**Kick-off: round pneumatic cylinder, 20 mm bore, 125 mm stroke**

Builders of handling machines need a double-acting round air cylinder to ISO 6432, with adjustable end cushions. We make standard components on our own machining, moulding and assembly lines. Other strokes must follow from this one with few new pieces. Plan for 20,000 a year.

**Duty**
- Stroke 125 mm, +1.5 / 0.
- Filtered air without oil, 1 to 10 bar; proof pressure 15 bar; -20 to +80 °C.
- At 6 bar: 188 N theoretical push, 130 N of it useful.
- Up to 10 kg along the rod, and up to 1 m/s. These are separate limits: at 6 bar each end absorbs 0.5 J of moving energy.
- Users set each cushion with a screwdriver. No adjuster may come out under pressure.
- The host guides all side loads and throttles the exhaust.

**What it must fit**
- Rod end: M8 x 1.25, 20 mm to a square shoulder. A 7 mm spanner, 3 mm thick, must hold the rod when it is fully in.
- Nose and tail: M22 x 1.5, each 20 mm long from its mounting shoulder. With the rod in, the front shoulder lies 24 mm behind the rod shoulder, and the rear one 193 mm behind the front one.
- Rear pivot: 8 mm pin, 220 mm behind the rod shoulder, through a 16 d13 width. The host's fork is 16.1 mm wide inside and needs 12 mm of room ahead of the pin.
- Two G1/8 ports on one side, square to the pin, for ISO 16030 studs up to 5.5 mm long.
- The host's magnetic position switches, clamped anywhere along the body.

**Limits**
- 30 mm across, without the mounting nut and transport protection.
- 320 g as delivered, with one mounting nut.
- The ports must stay clean until installation, and their protection must come off by hand.

Processes and suppliers are open.

## Design

## What the air and the stops do to it

The 20 mm bore has 314 mm². At 6 bar that gives 314 × 0.6 = 188 N out. The 8 mm rod leaves 264 mm², or 158 N in. At 10 bar the push is 314 N, and at proof pressure each cap sees up to 314 × 1.5 = 471 N.

The end of the stroke is harder. The drive keeps pushing through a cushion, so over 15 mm the trapped air must take 188 × 0.015 = 2.8 J as well as the 0.5 J of moving energy. I allow 0.2 J to remain for the final stop, and design the load path for a 1500 N blow.

## Where 220 mm goes

The mounting shoulders are 193 mm apart. Two cap bodies of 16 mm leave a 161 mm barrel. Each cap enters it by 7 mm, so the stop faces are 147 mm apart. I aim for 125.5 mm of travel, which keeps ordinary scatter inside +1.5 / 0. The piston with its end pads may then be 21.5 mm long.

That length holds two 2 mm pads, two 1.5 mm flanges, two 3.15 mm seal grooves, two 1 mm lands and a 6.2 mm centre for the magnet and guide band. Another stroke changes only barrel and rod.

## Holding the caps, and slowing the piston

| Choice | Option | Result |
|---|---|---|
| Barrel joint | Screwed caps | A 1 mm pitch thread is about 0.6 mm deep, nearly all of a 0.65 mm wall. A 1.5 mm steel wall adds 75 g and gives about 352 g. Aluminium would be light enough, but each cap stops where its thread ends, not with the ports in line. |
| | **Barrel rolled into cap grooves** | Keeps the thin tube; the ports are lined up first. It can't be reopened. |
| End of stroke | Elastic pads alone | If a pad gives 0.5 mm, 0.5 J means 1000 N on average and about twice that at the peak. Not adjustable. |
| | **Air cushion, then a pad** | Adjustable, and spreads the work over 15 mm. |
| Piston | One piece with an M6 nut | The nut is 10 mm across flats and can't enter a 9.6 mm cushion recess. |
| | **Two halves, the rear one tapped** | The rear half is the nut, and the halves enclose the magnet. |

The rolled bead sinks 0.7 mm below the bore. It bears on about 41 mm² of each cap, so 1500 N gives 37 MPa. Hoop stress in the barrel at 15 bar is 1.5 × 20 / (2 × 0.65) = 23 MPa.

## A cushion that shuts, but doesn't choke the start

A 9 mm boss on each side of the piston enters a 9.6 mm recess. The bare gap is 8.8 mm², far more than the 1.5 mm² bypass, so a lip seal must close it. The seal floats: trapped air pushes its flat face shut, and on reversal air passes through flutes and notches.

Trapped air leaves by a 1.4 mm drilling, past a needle, and back to the recess by a 1.5 mm drilling. A pressed 2.5 mm ball shuts that drilling's outer end. The bypass keeps 0.8 mm of wall to the seal grooves on either side.

The needle has a 0.35 mm pitch and two turns of travel. Metal staked over its head makes it captive. Pressure pushes it out with only π/4 × 3.5² × 1.5 = 14 N; the screwdriver is the larger load. The opening in the lip limits the blade to 0.4 × 2.5 mm, about 0.4 N m.

Mean cushion pressure at 6 bar is 3.3 J / (250 mm² × 15 mm), or about 9 bar. I estimate a 13 bar peak with 5 bar of exhaust back pressure.

In mid-stroke the narrowest way is 8.3 mm², between rod and open cushion seal. At 1 m/s it passes 264 cm³/s, at about 32 m/s.

## Rod, piston and sensing

The 8 mm rod suits the M8 end. Even if the whole 366 mm from pivot to extended tip were bare rod, it would buckle at π² × 193,000 × 201 / 366² = 2860 N, against 314 N.

The rod ends in an M6 pin. Tightening to 2.5 N m clamps it with about 2.5 / (0.2 × 0.006) = 2080 N, above the 1500 N blow. The front half's hub carries the clamp load, and the magnet keeps 0.2 mm of play.

A bronze bush in the nose and an acetal band on the piston guide the rod. With the rod out their middles are 42 mm apart, which is too short for side loads.

The magnet's rim is 2.15 mm from the outside of the barrel, which is austenitic steel so that the field passes.

## Pieces and how they are made

| Piece | Material | Process and what it asks |
|---|---|---|
| Barrel | stainless 304 | Drawn tube with finished bore; ends turned with seal lead-ins; grooves rolled at assembly |
| Caps | aluminium 6061-T6 | Turned from bar in two chuckings, drilled, milled, anodised. The sealing faces need cutting anyway, and bar has no casting pores beside 0.8 mm walls |
| Piston rod | stainless 303 | Ends turned on ground bar, flats milled, shank ground and polished |
| Piston halves | aluminium 6061-T6 | Turned; rear half tapped and broached |
| Cushion needles | brass C360 | Turned, slotted |
| End pads | TPU | Injection moulded, open grooves |
| Guide band | acetal | Injection moulded, gate sunk below the running face |
| Port plugs | LDPE | Injection moulded, drafted skirt |

Bought: mounting nut, rod bush, magnet, rod seal with wiper, piston and cushion seals, O-rings and sealing balls. There are no cables. The ports take the host's air tubes.

Each port is 6 mm deep with a thread relief at its foot, so a 5.5 mm stud seats. Its floor keeps longer studs away from the boss.

## Building it once

1. Press in bush and balls. Fit the greased cap seals and needles, then stake the lips.
2. Build the piston on the rod, with thread locker.
3. Grease everything that slides, 0.5 g in all, and insert the piston through a funnel.
4. Slide on both caps, line up the ports, check the travel and roll the grooves.
5. Fit the rod seal after rolling, over a thimble, so that the M8 thread never touches its lip.
6. Test at 15 bar, set the needles, fit nut and plugs.

Service is setting the needles; a worn cylinder is replaced whole.

## Against the brief

| Target | Verdict |
|---|---|
| Stroke 125, +1.5 / 0 | Met: 125.5 mm nominal, checked before rolling |
| 188 N theoretical push | Met: 314 mm² × 0.6 MPa |
| 130 N useful | To be tested: 58 N is left for friction and back pressure |
| 10 kg | To be tested: at 6 bar the weaker direction gives 158 N in theory; if 58 N is lost there too, 100 N is left against 98 N |
| 1 m/s | To be tested |
| 0.5 J per end at 6 bar | To be tested |
| Captive adjusters | Met against pressure: 14 N on a 0.9 mm lip; screwdriver load to be tested |
| 15 bar proof | Barrel 23 MPa; joint and leakage to be tested |
| 1 to 10 bar, air without oil, -20 to +80 °C | To be tested: grease life, and seal friction against the 26 N pull at 1 bar |
| Rod, thread, pivot and port interfaces | Met: M8 end 20 mm long, 7 mm flats 3.5 mm long; M22 ends 20 mm long; shoulders at 24 and 193 mm; pivot at 220 mm with 12 mm of room; 15.8 mm tongue in a 16.1 mm fork; ports 6 mm deep for 5.5 mm studs |
| Magnetic switches | To be tested with the host's switches |
| 30 mm across | Met: 27 mm |
| 320 g | Met: 277 g |
| Clean ports, opened by hand | Plugs with pull tabs; pull force to be tested |
| Few new pieces per stroke | Met: barrel and rod |
| 20,000 a year | Processes suit it; not costed |

Weak spots:
- **Cushion:** it depends on a throttled exhaust. Lowering 10 kg raises the mean pressure to about 13 bar, and a 10 bar supply to about 14 bar, so peaks may pass the seals' 16 bar. Those cases need less energy or outside absorbers. But lowering 10 kg at 6 bar is within the brief, so it stays open: before release I must work out its peak, then fit seals rated for it or ask the buyer about absorbers.
- **Needle:** 0.4 N m brings its 2.2 mm core to about 190 MPa in shear, around yield for brass. It needs a thicker core or a stronger alloy.
- **Barrel joint:** it can't be repaired.
- **Holding:** without air, only seal friction holds the rod. A raised 10 kg pulls with 98 N, more than the 58 N allowed for all losses, so it can fall. Our instructions must warn of this, and require the host to keep a raised load from falling when the air fails and to prop it before anyone reaches beneath or vents the cylinder.

design.py (build123d, millimetres) builds the pieces and their assembly, and ends with product, the parts list, where each made piece names the folder of its shop programs. Its other words: bodies: what moves as one, the first standing still; joins: how the copies of a body hold; joints: a tree, each at 0 in the pose drawn; holds_by: the pair that keeps a setting, or hand, or load; loose: taken away before the rest moves; stops: copies that meet at the end of a range; order: each copy with the way it comes from, and how far; show: about six seconds of the product at work; stands: false if it is held, hung or bolted down; mounted: what a wall, door or bench holds; set: formed after fitting; part_of: the larger machine; yearly: how many are made in a year; spec: the ratings, loads, sizes and flows of such a product; drives: what moves each axis; tools: tool points with their payload.

FILE: design.py
"""Double-acting round air cylinder, ISO 6432, 20 bore x 125 stroke, with adjustable cushions and a piston magnet.

Round pieces are built about their Z axis. In the caps +Y is the port's side and +X the needle's.
"""
from math import cos, radians, sin, sqrt, tan

from build123d import *


# Main sizes
BORE = 20
STROKE = 125
STROKE_OVER = 0.5  # the piston runs this much further, so that every cylinder lies within ISO 6432's +1.5 / 0
BARREL_D = 21.3  # precision-drawn cylinder tube, bought with its bore finished: 20 H9, Ra 0.4
BARREL_L = STROKE + 36
BARREL_LEAD = (0.25, 0.7)  # 20 degree lead-in for the seals: across, along
ROLL_AT = 2.6  # middle of the rolled groove, from the cap
ROLL_R = 2  # radius of its bead
ROLL_DEPTH = 0.7
EDGE = 0.3
OVERLAP = 1  # a step in a turned outline lies this far inside the groove that removes it
FIT = 0.03  # comes off a shaft that is pushed into its seat

# Caps
CAP_D = 27
CAP_L = 16
CAP_EDGE = 0.4
MOUNT_D, MOUNT_PITCH, MOUNT_L = 22, 1.5, 20  # ISO 6432 nose and tail, M22 x 1.5
MOUNT_CHAMFER = 1.1
COLLAR_L = 2  # ISO 6432 centring collar, 22 h9
RELIEF_D, RELIEF_L = 19.8, 3
SPIGOT_L = 7
SPIGOT_LEAD = (0.2, 0.55)
RING_CORD, RING_GAP, RING_GROOVE_W = 1, 0.8, 1.3  # O-rings of barrel and piston: cord, squeezed height, groove width
BARREL_RING_ID, BARREL_RING_AT = 18, 5.4
PORT_D, PORT_PITCH, PORT_CORE = 9.728, 0.907, 8.8  # ISO 228 G1/8
PORT_FROM_SHOULDER = 8.2
PORT_SEAT = 11.5
SEAT_W, LEDGE_DEPTH = 14, 0.7  # the seat stands between two narrow ledges
PORT_DEPTH = 6  # ISO 16030 port, for studs up to 5.5 long; its floor keeps any longer stud off boss and rod
PORT_RELIEF_D, PORT_RELIEF_L = 10, 1.5  # the thread runs out here, so a stud is free down to the floor
PORT_WAY_D = 5  # through the floor
PORT_CSK = 10.2
TONGUE_W = 15.8  # ISO 6432 clevis, 16 d13: 15.68 to 15.95
PIVOT_D, PIVOT_CSK = 8, 10  # ISO 6432 pin, H9
PIVOT_BEHIND = 3  # from the rear shoulder
PIVOT_CLEAR = 12

# Cushions; angles count from the needle's side, away from the port
RECESS_D, RECESS_L = 9.6, 20.5
MOUTH_D, MOUTH_L = 10.4, 1
CUSHION_GROOVE_D, CUSHION_GROOVE_W = 12.4, 3.15
BYPASS_D, BYPASS_R, BYPASS_ANGLE = 1.4, 7.7, 19  # from the cap's face to the needle's chamber, with 0.8 of wall to each groove
RETURN_D, RETURN_ANGLE = 1.5, 37  # radial, from the outside past the needle's seat hole to the recess
BALL_D, BALL_PRESS, BALL_UNDER = 2.5, 0.03, 0.2  # a pressed ball shuts its outer end, this far under the surface
SPOT = 0.2  # the chamfer that spotting leaves on these holes
DRILL_POINT = 140

# Needle holes; heights count from the cylinder's axis toward the port's side
NEEDLE_SIDE = 8.5
NEEDLE_AT = 3.5  # from the barrel's end
WELL_D = 4.5
# The staked lip over the needle's head lies deep in the well, where the wall backs it all round. It bears 1400 N, or 0.7 N m on the needle;
# the largest screwdriver that passes it gives 0.4 N m
LIP_D, LIP_TOP, WELL_FLOOR = 2.7, 6.3, 6.4
LIP_UNDER = 5.4
GLAND_D, GLAND_FLOOR = 3.5, 1.6  # the bore that the needle's O-ring runs in
GLAND_MOUTH_D, GLAND_LEAD = 3.9, 30  # its lead-in before staking
NEEDLE_D, NEEDLE_PITCH = 3, 0.35  # M3 x 0.35
NEEDLE_TAP_END, CHAMBER_FLOOR = -2.6, -3.4  # the tap's lead lies beyond the thread of the shut needle
SEAT_D, SEAT_HOLE_END = 1.6, -6.3

# Needle; its O-ring lies above the thread, and so passes none
NEEDLE_TRAVEL = 2 * NEEDLE_PITCH
NEEDLE_OPEN = NEEDLE_PITCH  # as delivered
TIP_D, STEM_D, CONE_ANGLE = 1, 2.1, 20
NEEDLE_THREAD_L = 2.7  # all of it is still engaged when fully open
NEEDLE_RELIEF_D, NEEDLE_RELIEF_L = 2.5, 0.9
HEAD_D, HEAD_L = 3.45, 2.9
LAND_D = 3.3  # under the O-ring: it runs clear in the gland's foot, which the reamer doesn't reach
NEEDLE_RING_ID, NEEDLE_CORD, NEEDLE_GROOVE_W = 2.2, 0.8, 1.1
NEEDLE_RING_UNDER = 1.85  # from the head's face
SLOT_W, SLOT_DEPTH = 0.45, 0.8  # for an ISO 2380 screwdriver, 0.4 x 2.5

# Nose; bush and rod seal both go in from outside
BUSH_BORE, BUSH_D, BUSH_L = 8, 10, 12  # plain sintered bush, with its bore as fitted
BUSH_PRESS, BUSH_LEAD = 0.03, (0.25, 0.8)
ROD_PASS_D = 8.5
HOUSING_D = 12.5  # open housing of the rod seal
HOUSING_L, HOUSING_LEAD = 5.5, (0.35, 0.6)  # with a 30 degree lead-in
BEAD_D, BEAD_AT, BEAD_W, BEAD_RAMP = 13.5, 1.3, 0.9, 0.9  # the groove that the seal's bead snaps into; the lip leaves it up a ramp

# Rod
ROD_D, ROD_PLAY = 8, 0.04
ROD_PITCH, ROD_END_L = 1.25, 20  # ISO 6432 rod end, M8
ROD_CHAMFER = 0.9
NECK_D, NECK_L = 6.4, 3  # thread relief, under the root of 6.47: a nut runs up to the shoulder
ROD_OUT = 4  # rod shoulder to nose, with the rod in
FLATS, FLATS_L = 7, 3.5  # square-ended, for a 7 mm spanner 3 thick
PIN_D, PIN_PITCH, PIN_THREAD_L, PIN_CHAMFER = 6, 1, 10, 0.7  # carries the piston, M6
PIN_PLAIN = 2  # plain length inside the rear half

# Piston
PAD_D, PAD_BORE, PAD_T = 19, 8.2, 2
PAD_GROOVE_W = 2.15
VENTS, VENT_W, VENT_DEPTH = 4, 1.5, 0.5
BOSS_D, BOSS_L, BOSS_LEAD = 9, 21, (0.5, 1.4)
FLANGE_D, FLANGE_L = 19.2, 1.5
CUP_GROOVE_D, CUP_GROOVE_W = 14, 3.15
PISTON_D = 19.4
BAND_D, BAND_SEAT_D, BAND_SEAT_L, BAND_W, BAND_GAP = 19.8, 17.6, 1, 5.9, 1.2
GATE_SINK = 0.2  # a flat keeps the band's gate off the bore
MAGNET_D, MAGNET_BORE, MAGNET_T, MAGNET_PLAY = 17, 12, 4, 0.2
HUB_D, SOCKET_L = 11.8, 2
RING_LEAD = 0.2  # into the room of the rod's O-ring
PIN_CLEAR_D, PIN_CLEAR_L, PIN_TAP_L, PIN_CORE_L = 6.4, 2.5, 13.6, 15.5  # in the rear half, from its socket's floor
KEY_AF, KEY_L, KEY_PILOT_D, KEY_PILOT_L = 4, 3, 4.1, 4.5  # for a 4 mm hexagon key, tightened to 2.5 N m

# Bought seals, drawn free: each lip stands a little into what it presses on
LIP_PRESS, LIP_T, HEEL_PLAY = 0.25, 0.7, 0.05
SEAL_DRAFT = 0.05  # over a short face
CUP_H, CUP_HEEL, CUP_ROOT_W, CUP_RELIEF = 2.8, 1.1, 0.9, 0.25
ROD_SEAL_L, ROD_SEAL_HEEL = 5.2, 3.3
POCKET_DEPTH = 0.4  # between wiper and lip: it holds grease, and lets the bead give way on entering
WIPER_BACK, RIM_W = 0.7, 1.1  # the furrow round the wiper's lip, and the rim outside it
CUSHION_SEAL_D, CUSHION_SEAL_H = 12, 2.8
RIDGE_D, RIDGE_AT, SEAT_FACE_D, CROWN_D = 8.6, 1.2, 9.6, 10.2
NOTCHES, NOTCH_W, NOTCH_DEPTH, FLUTE_DEPTH = 6, 2.2, 0.8, 0.4

# Mounting nut, DIN 439 M22 x 1.5
NUT_AF, NUT_T = 32, 11
NUT_FACE_D, NUT_CSK, NUT_CHAMFER = 31, 23.5, 30
NUT_FROM_NOSE = 6

# Port plug
PLUG_D, PLUG_T = 15.4, 1.1
DIMPLE_D, DIMPLE_DEPTH, PIP_D = 6.5, 0.25, 2
TAB_W, TAB_L, TAB_T, TAB_ARM_W, TAB_R = 11, 24, 0.9, 2.2, 0.8
GRIP_W, GRIP_H = 2.5, 2.8
SKIRT_D, SKIRT_L, SKIRT_WALL = 8.5, 4.5, 0.9
RIBS, RIB_W, RIB_D, RIB_L = 6, 0.8, PORT_CORE + 0.4, 2.5  # they bite into the crests of the port's thread
ROOT_R = 0.3
DRAFT = 1.5
TAB_TURNS = (9, -19)  # front and rear, from the axis toward the needle's side

PORT_RISE = 30

# Sizes that follow
PORT_AT = CAP_L - PORT_FROM_SHOULDER
CAP_END = CAP_L + MOUNT_L
PIVOT_AT = CAP_L + PIVOT_BEHIND
PORT_FLOOR = PORT_SEAT - PORT_DEPTH
HOUSING_FLOOR = CAP_END - HOUSING_L
BUSH_SHOULDER = HOUSING_FLOOR - BUSH_L
TRAVEL = STROKE + STROKE_OVER
PISTON_L = BARREL_L - 2 * SPIGOT_L - TRAVEL - 2 * PAD_T
HALF_L = (PISTON_L - MAGNET_T - MAGNET_PLAY) / 2
HUB_L = MAGNET_T + MAGNET_PLAY + SOCKET_L
CONE_L = (STEM_D - TIP_D) / 2 / tan(radians(CONE_ANGLE))
POINT_SLOPE = tan(radians(90 - DRILL_POINT / 2))
CHAMBER_D = NEEDLE_D - NEEDLE_PITCH
SEAT_AT = CHAMBER_FLOOR - (CHAMBER_D - SEAT_D) / 2 * POINT_SLOPE
TIP_SHUT = SEAT_AT - (SEAT_D - TIP_D) / 2 / tan(radians(CONE_ANGLE))
NEEDLE_L = LIP_UNDER - NEEDLE_TRAVEL - TIP_SHUT
NEEDLE_SHOULDER = NEEDLE_L - HEAD_L
NEEDLE_THREAD_TO = NEEDLE_SHOULDER - NEEDLE_RELIEF_L
NEEDLE_THREAD_FROM = NEEDLE_THREAD_TO - NEEDLE_THREAD_L
NEEDLE_RING_AT = NEEDLE_L - NEEDLE_RING_UNDER
BYPASS_L = SPIGOT_L + NEEDLE_AT
RETURN_L = (CAP_D - RECESS_D) / 2
BALL_SEAT_D = BALL_D - BALL_PRESS
BALL_AT = BALL_UNDER + BALL_D / 2
BALL_STOP = BALL_AT + sqrt(BALL_D**2 - RETURN_D**2) / 2  # the ball comes to rest on the return's edge
BALL_SEAT_L = BALL_STOP - (BALL_SEAT_D - RETURN_D) / 2 * POINT_SLOPE

# Places along the axis, from the rod's tip with the rod in
X_NOSE = ROD_END_L + ROD_OUT
X_FRONT = X_NOSE + CAP_END
X_REAR = X_FRONT + BARREL_L
X_PISTON_REAR = X_REAR - SPIGOT_L - PAD_T
X_PISTON_FRONT = X_PISTON_REAR - PISTON_L
X_ROD_SHOULDER = X_PISTON_FRONT - BOSS_L
X_HUB_END = X_PISTON_FRONT + HALF_L + HUB_L
ROD_L = X_HUB_END + PIN_PLAIN + PIN_THREAD_L
FRONT, REAR = -1, 1  # the way along Z in which a cap points away from the barrel
UP = (Align.CENTER, Align.CENTER, Align.MIN)


def section(points, way=1):
    """Half a section through the Z axis, from (radius, z) corners."""
    with BuildSketch(Plane.XZ) as half:
        with BuildLine():
            Polyline(*[(r, way * z) for r, z in points], close=True)
        make_face()
    return half.sketch


def ring_section(d1, d2, z1, z2, way=1):
    """The section of a groove or a bore."""
    return section([(d1 / 2, z1), (d2 / 2, z1), (d2 / 2, z2), (d1 / 2, z2)], way)


def drilled(d, depth, spot=0):
    """The section of a drilled hole that goes down from z = 0 and ends in the drill's point."""
    mouth = [(d / 2 + spot, 0), (d / 2, -spot)] if spot else [(d / 2, 0)]
    return section([(0, 0), *mouth, (d / 2, -depth), (0, -depth - d / 2 * POINT_SLOPE)])


def port_plane(way, side=0, at=PORT_AT):
    """Through the cylinder's axis, facing the way of the port."""
    return Plane((side, 0, way * at), x_dir=(1, 0, 0), z_dir=(0, 1, 0))


def needle_plane(way):
    return port_plane(way, NEEDLE_SIDE, NEEDLE_AT)


def bypass_plane(way):
    """At the mouth of the bypass, facing out of it."""
    a = radians(BYPASS_ANGLE)
    return Plane((BYPASS_R * cos(a), -BYPASS_R * sin(a), -way * SPIGOT_L), z_dir=(0, 0, -way))


def return_plane(way):
    """At the outer mouth of the return drilling, facing out of it."""
    a = radians(RETURN_ANGLE)
    return Plane((0, 0, way * NEEDLE_AT), x_dir=(0, 0, 1), z_dir=(cos(a), -sin(a), 0)).offset(CAP_D / 2)


def drill_in(plane, half):
    """Takes a hole of that section out of the piece in hand, along the plane's normal."""
    revolve(plane.location * half, Axis(plane.origin, plane.z_dir), mode=Mode.SUBTRACT)


def spigot_outline():
    """From the cap's inner face to the start of its shoulder."""
    r, (across, along) = (BORE - FIT) / 2, SPIGOT_LEAD
    return [(r - across, -SPIGOT_L), (r, -SPIGOT_L + along), (r, 0), (CAP_D / 2 - CAP_EDGE, 0), (CAP_D / 2, CAP_EDGE), (CAP_D / 2, CAP_L - CAP_EDGE)]


def mount_outline():
    """From the shoulder's edge over collar, relief and thread to the end face."""
    r, step, relief = MOUNT_D / 2, (MOUNT_D - RELIEF_D) / 2, CAP_L + COLLAR_L
    return [(CAP_D / 2 - CAP_EDGE, CAP_L), (r, CAP_L), (r, relief), (r - step, relief), (r - step, relief + RELIEF_L - step),
            (r, relief + RELIEF_L), (r, CAP_END - MOUNT_CHAMFER), (r - MOUNT_CHAMFER, CAP_END)]


def recess_outline():
    """From the cap's inner face down the cushion recess."""
    face = -SPIGOT_L
    return [(MOUTH_D / 2 + EDGE, face), (MOUTH_D / 2, face + EDGE), (MOUTH_D / 2, face + MOUTH_L + OVERLAP), (RECESS_D / 2, face + MOUTH_L + OVERLAP), (RECESS_D / 2, face + RECESS_L)]


def housing_outline():
    """From the nose's face down the rod seal's housing to the lead-in of the bush's seat."""
    r, (across, along) = HOUSING_D / 2, HOUSING_LEAD
    return [(r + across, CAP_END), (r, CAP_END - along), (r, HOUSING_FLOOR), (BUSH_D / 2 + EDGE, HOUSING_FLOOR), (BUSH_D / 2, HOUSING_FLOOR - EDGE)]


def needle_hole(staked):
    """The needle's well, gland, thread, chamber and seat; the blank has a ledge and a lead-in where the lip will be."""
    if staked:
        mouth = [(WELL_D / 2, WELL_FLOOR), (LIP_D / 2, LIP_TOP), (LIP_D / 2, LIP_UNDER), (GLAND_D / 2, LIP_UNDER)]
    else:
        ledge = staking_ledge()
        mouth = [(WELL_D / 2, ledge), (GLAND_MOUTH_D / 2, ledge), (GLAND_D / 2, ledge - (GLAND_MOUTH_D - GLAND_D) / 2 / tan(radians(GLAND_LEAD)))]
    return section([(0, CAP_D / 2), (WELL_D / 2, CAP_D / 2), *mouth, (GLAND_D / 2, GLAND_FLOOR),
                    (NEEDLE_D / 2, GLAND_FLOOR), (NEEDLE_D / 2, NEEDLE_TAP_END), (CHAMBER_D / 2, NEEDLE_TAP_END), (CHAMBER_D / 2, CHAMBER_FLOOR),
                    (SEAT_D / 2, SEAT_AT), (SEAT_D / 2, SEAT_HOLE_END), (0, SEAT_HOLE_END - SEAT_D / 2 * POINT_SLOPE)])


def staking_ledge():
    """The well's floor before staking, high enough to hold the metal of the lip."""
    return round(LIP_UNDER + ((WELL_FLOOR + LIP_TOP) / 2 - LIP_UNDER) * (WELL_D**2 - LIP_D**2) / (WELL_D**2 - GLAND_D**2), 1)


def cap_body(way, staked):
    """What both caps share, with the origin where the barrel ends."""
    with BuildPart() as cap:
        revolve(section([*reversed(recess_outline()), *spigot_outline(), *mount_outline(), (0, CAP_END), (0, RECESS_L - SPIGOT_L)], way), Axis.Z)
        # groove that the barrel is rolled into
        with Locations((0, 0, -way * ROLL_AT)):
            Torus(BORE / 2 - ROLL_DEPTH + ROLL_R, ROLL_R, mode=Mode.SUBTRACT)
        # grooves for the barrel's O-ring and the cushion seal
        ring = -BARREL_RING_AT - RING_GROOVE_W / 2
        revolve(ring_section(BORE - 2 * RING_GAP, BARREL_D, ring, ring + RING_GROOVE_W, way), Axis.Z, mode=Mode.SUBTRACT)
        seal = MOUTH_L - SPIGOT_L
        revolve(ring_section(0, CUSHION_GROOVE_D, seal, seal + CUSHION_GROOVE_W, way), Axis.Z, mode=Mode.SUBTRACT)
        # flat seat of the port, and a ledge along each side
        seat = port_plane(way, at=CAP_L / 2).offset(PORT_SEAT)
        with BuildSketch(seat):
            Rectangle(CAP_D, CAP_L)
        extrude(amount=CAP_D / 2 - PORT_SEAT, mode=Mode.SUBTRACT)
        with BuildSketch(seat):
            Rectangle(CAP_D, CAP_L)
            Rectangle(SEAT_W, CAP_L, mode=Mode.SUBTRACT)
        extrude(amount=-LEDGE_DEPTH, mode=Mode.SUBTRACT)
        # port: thread, relief, floor and the way through it
        with Locations(port_plane(way).offset(PORT_SEAT)):
            CounterSinkHole(PORT_D / 2, PORT_CSK / 2, PORT_DEPTH, 90)
        drill_in(port_plane(way), ring_section(0, PORT_RELIEF_D, PORT_FLOOR, PORT_FLOOR + PORT_RELIEF_L))
        drill_in(port_plane(way), ring_section(0, PORT_WAY_D, 0, PORT_FLOOR))
        # the cushion's way: bypass, needle, return and the seat of its ball
        drill_in(bypass_plane(way), drilled(BYPASS_D, BYPASS_L, SPOT))
        drill_in(needle_plane(way), needle_hole(staked))
        drill_in(return_plane(way), drilled(RETURN_D, RETURN_L + RETURN_D))
        drill_in(return_plane(way), drilled(BALL_SEAT_D, BALL_SEAT_L, SPOT))
    return cap.part


def make_front_cap(staked=True):
    bead = CAP_END - BEAD_AT
    with BuildPart() as cap:
        add(cap_body(FRONT, staked))
        # housing of the rod seal, seat of the bush, way for the rod
        revolve(section([(0, CAP_END), *housing_outline(), (BUSH_D / 2, BUSH_SHOULDER), (ROD_PASS_D / 2, BUSH_SHOULDER), (ROD_PASS_D / 2, 0), (0, 0)], FRONT), Axis.Z, mode=Mode.SUBTRACT)
        # groove for the seal's bead
        revolve(section([(HOUSING_D / 2, bead), (BEAD_D / 2, bead), (BEAD_D / 2, bead - BEAD_W), (HOUSING_D / 2, bead - BEAD_W - BEAD_RAMP)], FRONT), Axis.Z, mode=Mode.SUBTRACT)
    return cap.part


def make_rear_cap(staked=True):
    with BuildPart() as cap:
        add(cap_body(REAR, staked))
        # tongue
        with BuildSketch(Plane.XY.offset(PIVOT_AT - PIVOT_CLEAR)):
            Rectangle(2 * CAP_D, 2 * CAP_D)
            Rectangle(TONGUE_W, 2 * CAP_D, mode=Mode.SUBTRACT)
        extrude(amount=CAP_END, mode=Mode.SUBTRACT)
        # pivot hole, countersunk from both sides
        for side in (1, -1):
            with Locations(Plane((side * TONGUE_W / 2, 0, PIVOT_AT), z_dir=(side, 0, 0))):
                CounterSinkHole(PIVOT_D / 2, PIVOT_CSK / 2, TONGUE_W, 90)
    return cap.part


def make_barrel(rolled=True):
    across, along = BARREL_LEAD
    bead = BORE / 2 - ROLL_DEPTH + ROLL_R
    with BuildPart() as barrel:
        with BuildSketch(Plane.XZ):
            Polygon((BORE / 2 + across, 0), (BARREL_D / 2, 0), (BARREL_D / 2, BARREL_L), (BORE / 2 + across, BARREL_L), (BORE / 2, BARREL_L - along), (BORE / 2, along), align=None)
            if rolled:
                with Locations((bead, ROLL_AT), (bead, BARREL_L - ROLL_AT)):
                    Circle(ROLL_R)
                    Circle(ROLL_R - (BARREL_D - BORE) / 2, mode=Mode.SUBTRACT)
                Rectangle(BARREL_D, 2 * BARREL_L, mode=Mode.INTERSECT)
        revolve(axis=Axis.Z)
    return barrel.part


def rod_end_outline():
    """From the tip over thread, neck and shoulder to the ground shank."""
    r, shank, step = ROD_D / 2, (ROD_D - ROD_PLAY) / 2, (ROD_D - NECK_D) / 2
    neck = ROD_END_L - NECK_L
    return [(r - ROD_CHAMFER, 0), (r, ROD_CHAMFER), (r, neck - step), (NECK_D / 2, neck), (NECK_D / 2, ROD_END_L), (shank - EDGE, ROD_END_L), (shank, ROD_END_L + EDGE)]


def rod_pin_outline():
    """From the shank over the piston's pin to the inner end."""
    r, thread = (PIN_D - FIT) / 2, ROD_L - PIN_THREAD_L
    return [((ROD_D - ROD_PLAY) / 2, X_ROD_SHOULDER), (r, X_ROD_SHOULDER), (r, thread), (PIN_D / 2, thread), (PIN_D / 2, ROD_L - PIN_CHAMFER), (PIN_D / 2 - PIN_CHAMFER, ROD_L)]


def make_piston_rod():
    with BuildPart() as rod:
        revolve(section([(0, 0), *rod_end_outline(), *rod_pin_outline(), (0, ROD_L)]), Axis.Z)
        # spanner flats
        with BuildSketch(Plane.XY.offset(ROD_END_L + FLATS_L)):
            Rectangle(2 * ROD_D, 2 * ROD_D)
            Rectangle(FLATS, 2 * ROD_D, mode=Mode.SUBTRACT)
        extrude(amount=-FLATS_L, mode=Mode.SUBTRACT)
    return rod.part


def half_outline():
    """A piston half before grooving, from the boss's tip to the magnet's face; z = 0 is under the pad."""
    (across, along), land = BOSS_LEAD, BAND_SEAT_L - HALF_L
    return [(BOSS_D / 2 - across, BOSS_L), (BOSS_D / 2, BOSS_L - along), (BOSS_D / 2, 0), (FLANGE_D / 2 - EDGE, 0), (FLANGE_D / 2, -EDGE),
            (FLANGE_D / 2, -FLANGE_L - OVERLAP), (PISTON_D / 2, -FLANGE_L - OVERLAP), (PISTON_D / 2, land), (BAND_SEAT_D / 2, land), (BAND_SEAT_D / 2, -HALF_L)]


def hub_outline():
    r, end = (HUB_D - FIT) / 2, -HALF_L - HUB_L
    return [(r, -HALF_L), (r, end + EDGE), (r - EDGE, end)]


def socket_outline():
    return [(HUB_D / 2 + EDGE, -HALF_L), (HUB_D / 2, EDGE - HALF_L), (HUB_D / 2, SOCKET_L - HALF_L)]


def ring_room_outline():
    r, end = PIN_D / 2 + RING_GAP, -HALF_L - HUB_L
    return [(r + RING_LEAD, end), (r, end + RING_LEAD), (r, end + RING_GROOVE_W)]


def piston_half():
    with BuildPart() as half:
        revolve(section([(0, BOSS_L), *half_outline(), (0, -HALF_L)]), Axis.Z)
        revolve(ring_section(PAD_BORE, BORE, 0, PAD_GROOVE_W), Axis.Z, mode=Mode.SUBTRACT)
        revolve(ring_section(CUP_GROOVE_D, BORE, -FLANGE_L - CUP_GROOVE_W, -FLANGE_L), Axis.Z, mode=Mode.SUBTRACT)
    return half.part


def make_front_piston_half():
    end = -HALF_L - HUB_L
    with BuildPart() as half:
        add(piston_half())
        revolve(section([(0, -HALF_L), *hub_outline(), (0, end)]), Axis.Z)
        with Locations((0, 0, BOSS_L)):
            CounterSinkHole(PIN_D / 2, PIN_D / 2 + EDGE, counter_sink_angle=90)
        # room for the O-ring
        revolve(section([(0, end), *ring_room_outline(), (0, end + RING_GROOVE_W)]), Axis.Z, mode=Mode.SUBTRACT)
    return half.part


def make_rear_piston_half():
    floor = SOCKET_L - HALF_L
    core = PIN_D - PIN_PITCH
    with BuildPart() as half:
        add(piston_half())
        # socket for the front half's hub, and the thread for the rod
        revolve(section([(0, -HALF_L), *socket_outline(), (0, floor)]), Axis.Z, mode=Mode.SUBTRACT)
        under = Plane((0, 0, floor), z_dir=(0, 0, -1))
        with Locations(under):
            CounterBoreHole(PIN_D / 2, PIN_CLEAR_D / 2, PIN_CLEAR_L, PIN_TAP_L)
        drill_in(under, drilled(core, PIN_CORE_L))
        # hexagon socket
        tip = Plane.XY.offset(BOSS_L)
        drill_in(tip, drilled(KEY_PILOT_D, KEY_PILOT_L))
        with BuildSketch(tip):
            RegularPolygon(KEY_AF / 2, 6, major_radius=False)
        extrude(amount=-KEY_L, mode=Mode.SUBTRACT)
    return half.part


def needle_outline():
    """From the tip to the head, before grooving."""
    step = (NEEDLE_D - STEM_D) / 2
    return [(TIP_D / 2, 0), (STEM_D / 2, CONE_L), (STEM_D / 2, NEEDLE_THREAD_FROM), (NEEDLE_D / 2, NEEDLE_THREAD_FROM + step),
            (NEEDLE_D / 2, NEEDLE_SHOULDER), (LAND_D / 2, NEEDLE_SHOULDER), (LAND_D / 2, NEEDLE_RING_AT - NEEDLE_CORD / 2),
            (HEAD_D / 2, NEEDLE_RING_AT + NEEDLE_CORD / 2), (HEAD_D / 2, NEEDLE_L)]


def make_cushion_needle():
    ring = NEEDLE_RING_AT - NEEDLE_GROOVE_W / 2
    with BuildPart() as needle:
        revolve(section([(0, 0), *needle_outline(), (0, NEEDLE_L)]), Axis.Z)
        # thread relief, O-ring groove and slot
        revolve(ring_section(NEEDLE_RELIEF_D, GLAND_D, NEEDLE_THREAD_TO, NEEDLE_SHOULDER), Axis.Z, mode=Mode.SUBTRACT)
        revolve(ring_section(NEEDLE_RING_ID, GLAND_D, ring, ring + NEEDLE_GROOVE_W), Axis.Z, mode=Mode.SUBTRACT)
        with BuildSketch(Plane.XY.offset(NEEDLE_L)):
            Rectangle(GLAND_D, SLOT_W)
        extrude(amount=-SLOT_DEPTH, mode=Mode.SUBTRACT)
    return needle.part


def cup_lips(inner, outer, heel, top):
    """The open side of a cup seal between two radii, from the outer lip's edge to the inner one's."""
    middle = (inner + outer) / 2
    return [(outer + LIP_PRESS, top), (outer + LIP_PRESS - LIP_T, top), (middle + CUP_ROOT_W / 2, heel), (middle - CUP_ROOT_W / 2, heel), (inner - LIP_PRESS + LIP_T, top), (inner - LIP_PRESS, top)]


def make_piston_seal():
    inner, outer = CUP_GROOVE_D / 2, BORE / 2
    with BuildPart() as seal:
        revolve(section([(inner + HEEL_PLAY, 0), (outer - CUP_RELIEF - SEAL_DRAFT, 0), (outer - CUP_RELIEF, CUP_HEEL), *cup_lips(inner, outer, CUP_HEEL, CUP_H), (inner, CUP_HEEL)]), Axis.Z)
    return seal.part


def make_rod_seal():
    """Wiper at z = 0, cup toward the air; a bead with a square back holds it in the open housing."""
    inner, outer = ROD_D / 2, HOUSING_D / 2
    nose, bead, pocket = outer - HEEL_PLAY, BEAD_D / 2 - HEEL_PLAY, inner + POCKET_DEPTH
    crest = BEAD_AT + BEAD_W - HEEL_PLAY
    with BuildPart() as seal:
        revolve(section([(inner - LIP_PRESS, 0), (inner - LIP_PRESS + LIP_T, 0), (inner + WIPER_BACK, WIPER_BACK), (nose - RIM_W, 0), (nose - SEAL_DRAFT, 0), (nose, BEAD_AT),
                         (bead, BEAD_AT), (bead, crest), (nose, crest + BEAD_RAMP), (outer, ROD_SEAL_HEEL), *cup_lips(inner, outer, ROD_SEAL_HEEL, ROD_SEAL_L),
                         (inner, ROD_SEAL_HEEL), (pocket, ROD_SEAL_HEEL - 2 * POCKET_DEPTH), (pocket, BEAD_AT), (inner, WIPER_BACK)]), Axis.Z)
    return seal.part


def make_cushion_seal():
    """Its flat face (z = 0) shuts on the groove's wall; flutes outside and notches in the crown let air by the other way."""
    with BuildPart() as seal:
        revolve(section([(SEAT_FACE_D / 2, 0), (CUSHION_SEAL_D / 2, 0), (CUSHION_SEAL_D / 2 - SEAL_DRAFT, CUSHION_SEAL_H), (CROWN_D / 2, CUSHION_SEAL_H), (RIDGE_D / 2, RIDGE_AT)]), Axis.Z)
        with BuildSketch(Plane.XY.offset(CUSHION_SEAL_H)):
            with PolarLocations(CROWN_D / 2, NOTCHES, 180 / NOTCHES):
                Rectangle(CROWN_D / 2, NOTCH_W)
        extrude(amount=-NOTCH_DEPTH, mode=Mode.SUBTRACT)
        # the flutes stay open when the boss stretches the ring
        with BuildSketch():
            with PolarLocations(CUSHION_SEAL_D / 2, NOTCHES, 180 / NOTCHES):
                Rectangle(2 * FLUTE_DEPTH, NOTCH_W)
        extrude(amount=CUSHION_SEAL_H, mode=Mode.SUBTRACT)
    return seal.part


def make_end_pad():
    with BuildPart() as pad:
        with BuildSketch():
            Circle(PAD_D / 2)
            Circle(PAD_BORE / 2, mode=Mode.SUBTRACT)
        extrude(amount=PAD_T)
        # a ring groove keeps the bypass open however the rod is turned; vents let air to the whole piston at the start
        with BuildSketch(Plane.XY.offset(PAD_T)):
            Circle(BYPASS_R + BYPASS_D / 2)
            Circle(BYPASS_R - BYPASS_D / 2, mode=Mode.SUBTRACT)
            with PolarLocations(PAD_D / 2, VENTS, 180 / VENTS):
                Rectangle(PAD_D, VENT_W)
        extrude(amount=-VENT_DEPTH, mode=Mode.SUBTRACT)
    return pad.part


def make_guide_band():
    with BuildPart() as band:
        with BuildSketch():
            Circle(BAND_D / 2)
            Circle(BAND_SEAT_D / 2, mode=Mode.SUBTRACT)
            with Locations((-BAND_D / 2, 0)):
                Rectangle(BAND_D / 2, BAND_GAP, mode=Mode.SUBTRACT)
            with Locations((BAND_D / 2, 0)):
                Rectangle(2 * GATE_SINK, BAND_D, mode=Mode.SUBTRACT)
        extrude(amount=BAND_W / 2, both=True)
    return band.part


def make_port_plug():
    """z = 0 lies on the port's seat; the tab points along +X."""
    lean = SKIRT_L * tan(radians(DRAFT))
    with BuildPart() as plug:
        # open pull tab with its grip bar
        with BuildSketch() as tab:
            Rectangle(TAB_L, TAB_W, align=(Align.MIN, Align.CENTER))
            fillet(tab.vertices().group_by(Axis.X)[-1], TAB_R)
            Rectangle(TAB_L - GRIP_W, TAB_W - 2 * TAB_ARM_W, align=(Align.MIN, Align.CENTER), mode=Mode.SUBTRACT)
        extrude(amount=TAB_T)
        with BuildSketch(Plane.XY.offset(TAB_T)):
            with Locations((TAB_L - GRIP_W / 2, 0)):
                RectangleRounded(GRIP_W, TAB_W, TAB_R)
        extrude(amount=GRIP_H - TAB_T, taper=DRAFT)
        # flange, dimple and pip
        Cylinder(PLUG_D / 2, PLUG_T, align=UP)
        revolve(ring_section(PIP_D, DIMPLE_D, PLUG_T - DIMPLE_DEPTH, PLUG_T), Axis.Z, mode=Mode.SUBTRACT)
        # hollow skirt and its ribs
        inside = SKIRT_D / 2 - SKIRT_WALL
        revolve(section([(inside - lean, 0), (SKIRT_D / 2, 0), (SKIRT_D / 2 - lean, -SKIRT_L), (inside, -SKIRT_L)]), Axis.Z)
        fillet([e for e in plug.edges(Select.LAST).filter_by(GeomType.CIRCLE) if abs(e.center().Z) < 1e-6], ROOT_R)
        rib = section([(inside + lean, 0), (RIB_D / 2, 0), (RIB_D / 2 - lean * RIB_L / SKIRT_L, -RIB_L), (inside + lean, -SKIRT_L)])
        for k in range(RIBS):
            extrude(rib.rotate(Axis.Z, k * 360 / RIBS), RIB_W / 2, both=True)
    return plug.part


def make_mounting_nut():
    corner = NUT_AF / cos(radians(30)) / 2
    rim = corner + EDGE
    drop, sink = (rim - NUT_FACE_D / 2) * tan(radians(NUT_CHAMFER)), (NUT_CSK - MOUNT_D) / 2
    with BuildPart() as nut:
        with BuildSketch():
            RegularPolygon(corner, 6)
        extrude(amount=NUT_T)
        # chamfered corners and countersunk thread
        revolve(section([(NUT_CSK / 2, 0), (NUT_FACE_D / 2, 0), (rim, drop), (rim, NUT_T - drop), (NUT_FACE_D / 2, NUT_T),
                         (NUT_CSK / 2, NUT_T), (MOUNT_D / 2, NUT_T - sink), (MOUNT_D / 2, sink)]), Axis.Z, mode=Mode.INTERSECT)
    return nut.part


def make_rod_bush():
    r, (across, along) = (BUSH_D + BUSH_PRESS) / 2, BUSH_LEAD
    bore = BUSH_BORE / 2
    with BuildPart() as bush:
        revolve(section([(bore + EDGE, 0), (r - across, 0), (r, along), (r, BUSH_L - along), (r - across, BUSH_L), (bore + EDGE, BUSH_L), (bore, BUSH_L - EDGE), (bore, EDGE)]), Axis.Z)
    return bush.part


def make_ring_magnet():
    with BuildPart() as magnet:
        with BuildSketch():
            Circle(MAGNET_D / 2)
            Circle(MAGNET_BORE / 2, mode=Mode.SUBTRACT)
        extrude(amount=MAGNET_T)
        chamfer(magnet.edges().filter_by(GeomType.CIRCLE), EDGE)
    return magnet.part


def make_o_ring(bore, cord=RING_CORD):
    with BuildPart() as ring:
        Torus((bore + cord) / 2, cord / 2)
    return ring.part


def make_sealing_ball():
    with BuildPart() as ball:
        Sphere(BALL_D / 2)
    return ball.part


PORT_WAY = Vector(0, -cos(radians(PORT_RISE)), sin(radians(PORT_RISE)))
LYING = Plane((0, 0, NUT_AF / 2), x_dir=PORT_WAY.cross(Vector(1, 0, 0)), z_dir=(1, 0, 0)).location
CAP_X = {FRONT: X_FRONT, REAR: X_REAR}


def on_axis(x, way=1):
    """A place on the axis, with the piece's Z toward the tail (1) or the rod's tip (-1)."""
    return LYING * Location((0, 0, x), (0 if way > 0 else 180, 0, 0))


def in_cap(way, depth):
    """A place on the axis that far inside the barrel's end, facing the piston."""
    return on_axis(CAP_X[way] - way * depth, -way)


def in_port(way, height):
    return on_axis(CAP_X[way]) * port_plane(way).offset(height).location


def in_needle_hole(way, height):
    return on_axis(CAP_X[way]) * needle_plane(way).offset(height).location


def in_return(way, depth):
    return on_axis(CAP_X[way]) * return_plane(way).offset(-depth).location


def xyz(place):
    return [round(v, 4) for v in getattr(place, "position", place)]


def threaded(male, d, pitch, start, end):
    return {"male": male, "d": d, "pitch": pitch, "from": xyz(start), "to": xyz(end)}


def cap_threads(way):
    port, needle = port_plane(way), needle_plane(way)
    return [threaded(True, MOUNT_D, MOUNT_PITCH, (0, 0, way * CAP_END), (0, 0, way * (CAP_L + COLLAR_L + RELIEF_L))),
            threaded(False, PORT_D, PORT_PITCH, port.offset(PORT_SEAT).origin, port.offset(PORT_FLOOR + PORT_RELIEF_L).origin),
            threaded(False, NEEDLE_D, NEEDLE_PITCH, needle.offset(GLAND_FLOOR).origin, needle.offset(NEEDLE_TAP_END).origin)]


def cap_steps(n, way):
    """Ball, seals and needle go into a washed cap; every seal is greased first."""
    inside = [-way, 0, 0]
    return [{"put": [f"Sealing ball-{n}"], "from": xyz(Plane(in_return(way, 0)).z_dir), "travel": 5},
            {"put": [f"Cushion seal-{n}"], "from": inside, "travel": 10},
            {"put": [f"Barrel O-ring-{n}"], "from": inside, "travel": 10},
            {"group": f"needle {n}", "steps": [{"put": [f"Cushion needle-{n}"]}, {"put": [f"Needle O-ring-{n}"], "from": xyz(PORT_WAY), "travel": 5}]},
            {"put": [f"@needle {n}"], "from": xyz(PORT_WAY), "travel": 20}]  # screwed shut; then the lip is staked, with the cap in a nest


TO_TIP, TO_TAIL = [-1, 0, 0], [1, 0, 0]
NEEDLE_RANGE = [-NEEDLE_OPEN / NEEDLE_PITCH * 360, (NEEDLE_TRAVEL - NEEDLE_OPEN) / NEEDLE_PITCH * 360]
ENDS = [(1, "front", FRONT, "Front cap-1"), (2, "rear", REAR, "Rear cap-1")]
PUSH, MOST_PUSH = 188, 314  # N on the piston's 314 mm2 at 6 and at 10 bar; it pulls with 158 N at 6 bar
CUSHION_L = 15  # the stroke slows over this length at each end
PLUG_PULL = 20
PAYLOAD, TOP_SPEED = 10, 1000  # kg and mm/s, estimates: each is a limit of its own, and CUSHION_ENERGY ties them
CUSHION_ENERGY, STOP_ENERGY = 0.5, 0.2  # J: what the moving mass may bring into a cushion, and what may be left for the pad
PROOF_BAR, STOP_BLOW = 15, 1500  # the proof pressure, and N on a pad that takes STOP_ENERGY at 10 bar

# Supply: filtered air, 1 to 10 bar, through the two G1/8 ports from the host's 5/2 valve. There are no cables, boards or sensors.
# Lubricant: pneumatic grease (lithium soap, NLGI 2, -20 to +80 C), 0.5 g put in for life at assembly, so the air needs no oil. It lies on bore,
# rod, bosses and all seals, and is stored between the piston's cups and in the rod seal's pocket.
# Load and speed: the host's exhaust throttles keep m v2 / 2 within 0.5 J, which is 10 kg at 0.3 m/s, 5 kg at 0.4 m/s or 0.9 kg at 1 m/s. At 6 bar, with
# 5 bar of back pressure and the needle set to the load, a cushion (250 mm2 x 15) then peaks at 13 bar and leaves under 0.2 J for the pad.
# More energy needs outside shock absorbers.
# The 8 mm rod carries loads along its axis only: side loads belong on an outside guide. Its lock nut is not fitted.
product = {
    "name": "Round pneumatic cylinder, ISO 6432, 20 x 125, adjustable cushions",
    "yearly": 20000,
    "pieces": {
        "Barrel": {"folder": "barrel", "material": "stainless steel 304", "finish": "stainless steel", "set": True},
        "Front cap": {"folder": "front_cap", "material": "aluminium 6061-T6", "finish": "anodised aluminium", "set": True, "threads": cap_threads(FRONT)},
        "Rear cap": {"folder": "rear_cap", "material": "aluminium 6061-T6", "finish": "anodised aluminium", "set": True, "threads": cap_threads(REAR)},
        "Piston rod": {"folder": "piston_rod", "material": "stainless steel 303", "finish": "stainless steel",
                       "threads": [threaded(True, ROD_D, ROD_PITCH, (0, 0, 0), (0, 0, ROD_END_L - NECK_L)), threaded(True, PIN_D, PIN_PITCH, (0, 0, ROD_L), (0, 0, ROD_L - PIN_THREAD_L))]},
        "Front piston half": {"folder": "front_piston_half", "material": "aluminium 6061-T6", "finish": "aluminium"},
        "Rear piston half": {"folder": "rear_piston_half", "material": "aluminium 6061-T6", "finish": "aluminium",
                             "threads": [threaded(False, PIN_D, PIN_PITCH, (0, 0, SOCKET_L - HALF_L + PIN_CLEAR_L), (0, 0, SOCKET_L - HALF_L + PIN_TAP_L))]},
        "Cushion needle": {"folder": "cushion_needle", "material": "brass C360", "finish": "brass",
                           "threads": [threaded(True, NEEDLE_D, NEEDLE_PITCH, (0, 0, NEEDLE_THREAD_FROM), (0, 0, NEEDLE_THREAD_TO))]},
        "End pad": {"folder": "end_pad", "material": "TPU", "finish": "#d9c98a plastic"},
        "Guide band": {"folder": "guide_band", "material": "acetal (POM)", "finish": "black plastic"},
        "Port plug": {"folder": "port_plug", "material": "LDPE", "finish": "#d8dad8 plastic"},  # natural and translucent
        "Mounting nut": {"bought": "thin hexagon nut DIN 439 M22x1.5", "material": "mild steel S235", "finish": "zinc steel",
                         "threads": [threaded(False, MOUNT_D, MOUNT_PITCH, (0, 0, 0), (0, 0, NUT_T))]},
        "Rod bush": {"bought": "oil-filled sintered bronze bush 8 x 10 x 12", "material": "sintered bronze", "finish": "bronze"},
        "Ring magnet": {"bought": "bonded ferrite ring magnet 17 x 12 x 4, axially magnetised", "material": "ferrite", "finish": "dark grey plastic", "grams": 1.7},
        "Rod seal": {"bought": "pneumatic rod seal with wiper 8 x 12.5 x 5.2, snap-in, polyurethane 94 Shore A, 16 bar", "material": "TPU", "finish": "#1a9bd7 plastic"},
        "Piston seal": {"bought": "pneumatic piston cup seal 20 x 14 x 2.8, polyurethane 90 Shore A, 16 bar", "material": "TPU", "finish": "#1a9bd7 plastic"},
        "Cushion seal": {"bought": "pneumatic cushioning seal 9 x 12 x 2.8, polyurethane 90 Shore A, 16 bar", "material": "TPU", "finish": "#d9c98a plastic"},
        "Sealing ball": {"bought": "BALL 2.5", "material": "stainless steel 420", "finish": "stainless steel"},
        "Barrel O-ring": {"bought": "ORING 18x1", "material": "rubber NBR"},
        "Piston O-ring": {"bought": "ORING 6x1", "material": "rubber NBR"},
        "Needle O-ring": {"bought": "ORING 2.2x0.8", "material": "rubber NBR"},
    },
    "bodies": {
        "body": ["Barrel-1", "Front cap-1", "Rear cap-1"],
        "rod": ["Piston rod-1", "Front piston half-1", "Rear piston half-1", "Piston seal-1", "Piston seal-2", "End pad-1", "End pad-2", "Guide band-1", "Ring magnet-1", "Piston O-ring-1"],
        **{f"{end} needle": [f"Cushion needle-{n}", f"Needle O-ring-{n}"] for n, end, _, _ in ENDS},
        **{f"{end} plug": [f"Port plug-{n}"] for n, end, _, _ in ENDS},
    },
    "joins": [["Barrel-1", "Front cap-1", "crimp"], ["Barrel-1", "Rear cap-1", "crimp"], ["Rod bush-1", "Front cap-1", "press"],
              *[[f"Sealing ball-{n}", cap, "press"] for n, _, _, cap in ENDS],
              ["Piston rod-1", "Rear piston half-1", "glue"],  # thread locker
              ["Rod seal-1", "Front cap-1", "snap"], ["End pad-1", "Front piston half-1", "snap"], ["End pad-2", "Rear piston half-1", "snap"]],
    "joints": [
        {"name": "rod", "type": "turn-slide", "on": "body", "moves": "rod", "at": xyz(on_axis(X_NOSE)), "axis": TO_TIP, "range": [0, TRAVEL]},
        *[{"name": f"{end} cushion", "type": "screw", "on": "body", "moves": f"{end} needle", "at": xyz(in_needle_hole(way, 0)), "axis": xyz(PORT_WAY),
           "pitch": NEEDLE_PITCH, "range": NEEDLE_RANGE, "holds_by": [f"Needle O-ring-{n}", cap]} for n, end, way, cap in ENDS],
        *[{"name": f"{end} plug", "type": "slide", "on": "body", "moves": f"{end} plug", "at": xyz(in_port(way, PORT_SEAT)), "axis": xyz(PORT_WAY),
           "range": [0, PLUG_PULL], "loose": True} for _, end, way, _ in ENDS],
    ],
    "stops": [{"joint": "rod.slide", "at": 0, "between": ["End pad-2", "Rear cap-1"]}, {"joint": "rod.slide", "at": TRAVEL, "between": ["End pad-1", "Front cap-1"]},
              *[{"joint": f"{end} cushion", "at": at, "between": [f"Cushion needle-{n}", cap]} for n, end, _, cap in ENDS for at in NEEDLE_RANGE]],
    # Air drives the slide only, and acts on both piston halves; the rating is that of the outward stroke
    "drives": [{"joint": "rod.slide", "by": ["Barrel-1", "Front piston half-1"], "rated": PUSH, "peak": MOST_PUSH, "speed": TOP_SPEED, "brake": False}],
    "tools": [{"on": "Piston rod-1", "at": xyz(on_axis(0)), "payload_kg": PAYLOAD}],  # about half the push at 6 bar, along the rod, at up to 0.3 m/s
    "order": [
        {"group": "piston", "steps": [
            {"put": ["Piston rod-1"]},
            {"group": "front half", "steps": [{"put": ["Front piston half-1"]}, {"put": ["Piston seal-1"], "from": TO_TIP, "travel": 30}, {"put": ["End pad-1"], "from": TO_TIP, "travel": 25}]},
            {"put": ["@front half"], "from": TO_TAIL, "travel": 50},
            {"put": ["Piston O-ring-1"], "from": TO_TAIL, "travel": 20},
            {"put": ["Ring magnet-1"], "from": TO_TAIL, "travel": 25},
            {"put": ["Guide band-1"], "from": TO_TAIL, "travel": 25},
            {"group": "rear half", "steps": [{"put": ["Rear piston half-1"]}, {"put": ["Piston seal-2"], "from": TO_TAIL, "travel": 30}, {"put": ["End pad-2"], "from": TO_TAIL, "travel": 25}]},
            {"put": ["@rear half"], "from": TO_TAIL, "travel": 20}]},
        {"group": "front cap", "steps": [{"put": ["Front cap-1"]}, {"put": ["Rod bush-1"], "from": TO_TIP, "travel": 25}, *cap_steps(1, FRONT)]},
        {"group": "rear cap", "steps": [{"put": ["Rear cap-1"]}, *cap_steps(2, REAR)]},
        {"put": ["Barrel-1"]},  # its whole bore is greased with a brush mandrel
        {"put": ["@piston"], "from": TO_TAIL, "travel": 225},  # cups, band, bosses and rod greased; through a funnel, which folds the leading lip
        {"put": ["@front cap"], "from": TO_TIP, "travel": 70},  # the rod's thread passes the bush, and meets no seal
        {"put": ["@rear cap"], "from": TO_TAIL, "travel": 25},  # then the ports are lined up and both grooves rolled
        {"put": ["Rod seal-1"], "from": TO_TIP, "travel": 35},  # its pocket filled with grease; over a thimble on thread and flats, then pressed home with a tube
        {"put": ["Mounting nut-1"], "from": TO_TIP, "travel": 45},
        {"put": ["Port plug-1", "Port plug-2"], "from": xyz(PORT_WAY), "travel": 10},
    ],
    "show": [
        {"move": {"front plug": PLUG_PULL, "rear plug": PLUG_PULL}, "seconds": 0.8},
        {"move": {"front cushion": -180, "rear cushion": -180, "rod.turn": 180}, "seconds": 0.6},
        {"move": {"rod.slide": TRAVEL - CUSHION_L}, "seconds": 0.9, "steady": True},
        {"move": {"rod.slide": TRAVEL}, "seconds": 0.6},
        {"move": {"rod.slide": CUSHION_L}, "seconds": 0.9, "steady": True},
        {"move": {"rod.slide": 0}, "seconds": 0.6},
        {"move": {"rod.slide": TRAVEL}, "seconds": 0.8},
        {"move": {"rod.slide": 0}, "seconds": 0.8},
    ],
    "stands": False,
    "mounted": ["Front cap-1"],
    "part_of": "pneumatic handling machine",
    "spec": {
        "size": [X_REAR + CAP_END, None, None],
        "grams": 276.8,
        "mates": [["Front cap-1", "G1/8"], ["Rear cap-1", "G1/8"], ["Front cap-1", "M22x1.5"], ["Rear cap-1", "M22x1.5"], ["Piston rod-1", "M8"]],
        "work": [{"drive": "rod.slide", "by": "fluid", "out": "rod.slide", "travel": STROKE, "newtons": 130, "rated": PUSH}],
        "loads": [{"in": "Barrel-1", "bar": 10}, {"in": "Barrel-1", "bar": PROOF_BAR},
                  *[{"on": "Piston rod-1", "newtons": pull, "way": TO_TIP, "at": xyz(on_axis(0))} for pull in (MOST_PUSH, STOP_BLOW)]],
        "cushion_joules": CUSHION_ENERGY,
        "stop_joules": STOP_ENERGY,
        # In mid-stroke the narrowest way is the ring of 8 mm2 between rod and cushion seal, where 1 m/s needs 2; the ways are named by the 4 mm bore of the tube that feeds them
        "flows": [{"of": "air", "bar": 10, "in": xyz(in_port(FRONT, 6)), "out": xyz(on_axis(X_FRONT + STROKE / 2) * Pos(7, 0, 0)), "bore": 4},
                  {"of": "air", "bar": 10, "in": xyz(in_port(REAR, 6)), "out": xyz(on_axis(X_REAR - STROKE / 2)), "open": {"rod.slide": STROKE}, "bore": 4}],
    },
}

if __name__ == "__main__":
    needle, piston_seal, cushion_seal, pad, plug = make_cushion_needle(), make_piston_seal(), make_cushion_seal(), make_end_pad(), make_port_plug()
    barrel_ring, needle_ring = make_o_ring(BARREL_RING_ID), make_o_ring(NEEDLE_RING_ID, NEEDLE_CORD)
    ball = make_sealing_ball()
    faces = ((X_PISTON_FRONT, FRONT), (X_PISTON_REAR, REAR))
    needle_tip = TIP_SHUT + NEEDLE_OPEN
    assembly = Compound(children=[
        on_axis(X_FRONT) * make_barrel(),  # Barrel-1
        on_axis(X_FRONT) * make_front_cap(),  # Front cap-1
        on_axis(X_REAR) * make_rear_cap(),  # Rear cap-1
        on_axis(X_FRONT - HOUSING_FLOOR) * make_rod_bush(),  # Rod bush-1
        on_axis(X_NOSE) * make_rod_seal(),  # Rod seal-1
        on_axis(X_NOSE + NUT_FROM_NOSE) * Rot(0, 0, 30 - PORT_RISE) * make_mounting_nut(),  # Mounting nut-1
        *[in_cap(way, BARREL_RING_AT) * barrel_ring for way in (FRONT, REAR)],  # Barrel O-ring
        *[in_cap(way, SPIGOT_L - MOUTH_L - CUSHION_GROOVE_W) * cushion_seal for way in (FRONT, REAR)],  # Cushion seal
        *[in_needle_hole(way, needle_tip) * needle for way in (FRONT, REAR)],  # Cushion needle
        *[in_needle_hole(way, needle_tip + NEEDLE_RING_AT) * needle_ring for way in (FRONT, REAR)],  # Needle O-ring
        *[in_return(way, BALL_AT) * ball for way in (FRONT, REAR)],  # Sealing ball
        *[in_port(way, PORT_SEAT) * Rot(0, 0, turn - 90) * plug for way, turn in zip((FRONT, REAR), TAB_TURNS)],  # Port plug
        on_axis(0) * make_piston_rod(),  # Piston rod-1
        on_axis(X_PISTON_FRONT, FRONT) * make_front_piston_half(),  # Front piston half-1
        on_axis(X_PISTON_REAR, REAR) * make_rear_piston_half(),  # Rear piston half-1
        *[on_axis(x - way * (FLANGE_L + CUP_GROOVE_W), way) * piston_seal for x, way in faces],  # Piston seal
        *[on_axis(x, way) * pad for x, way in faces],  # End pad
        on_axis(X_PISTON_FRONT + PISTON_L / 2) * make_guide_band(),  # Guide band-1
        on_axis(X_PISTON_FRONT + HALF_L) * make_ring_magnet(),  # Ring magnet-1
        on_axis(X_HUB_END - RING_GROOVE_W / 2) * make_o_ring(PIN_D),  # Piston O-ring-1
    ])
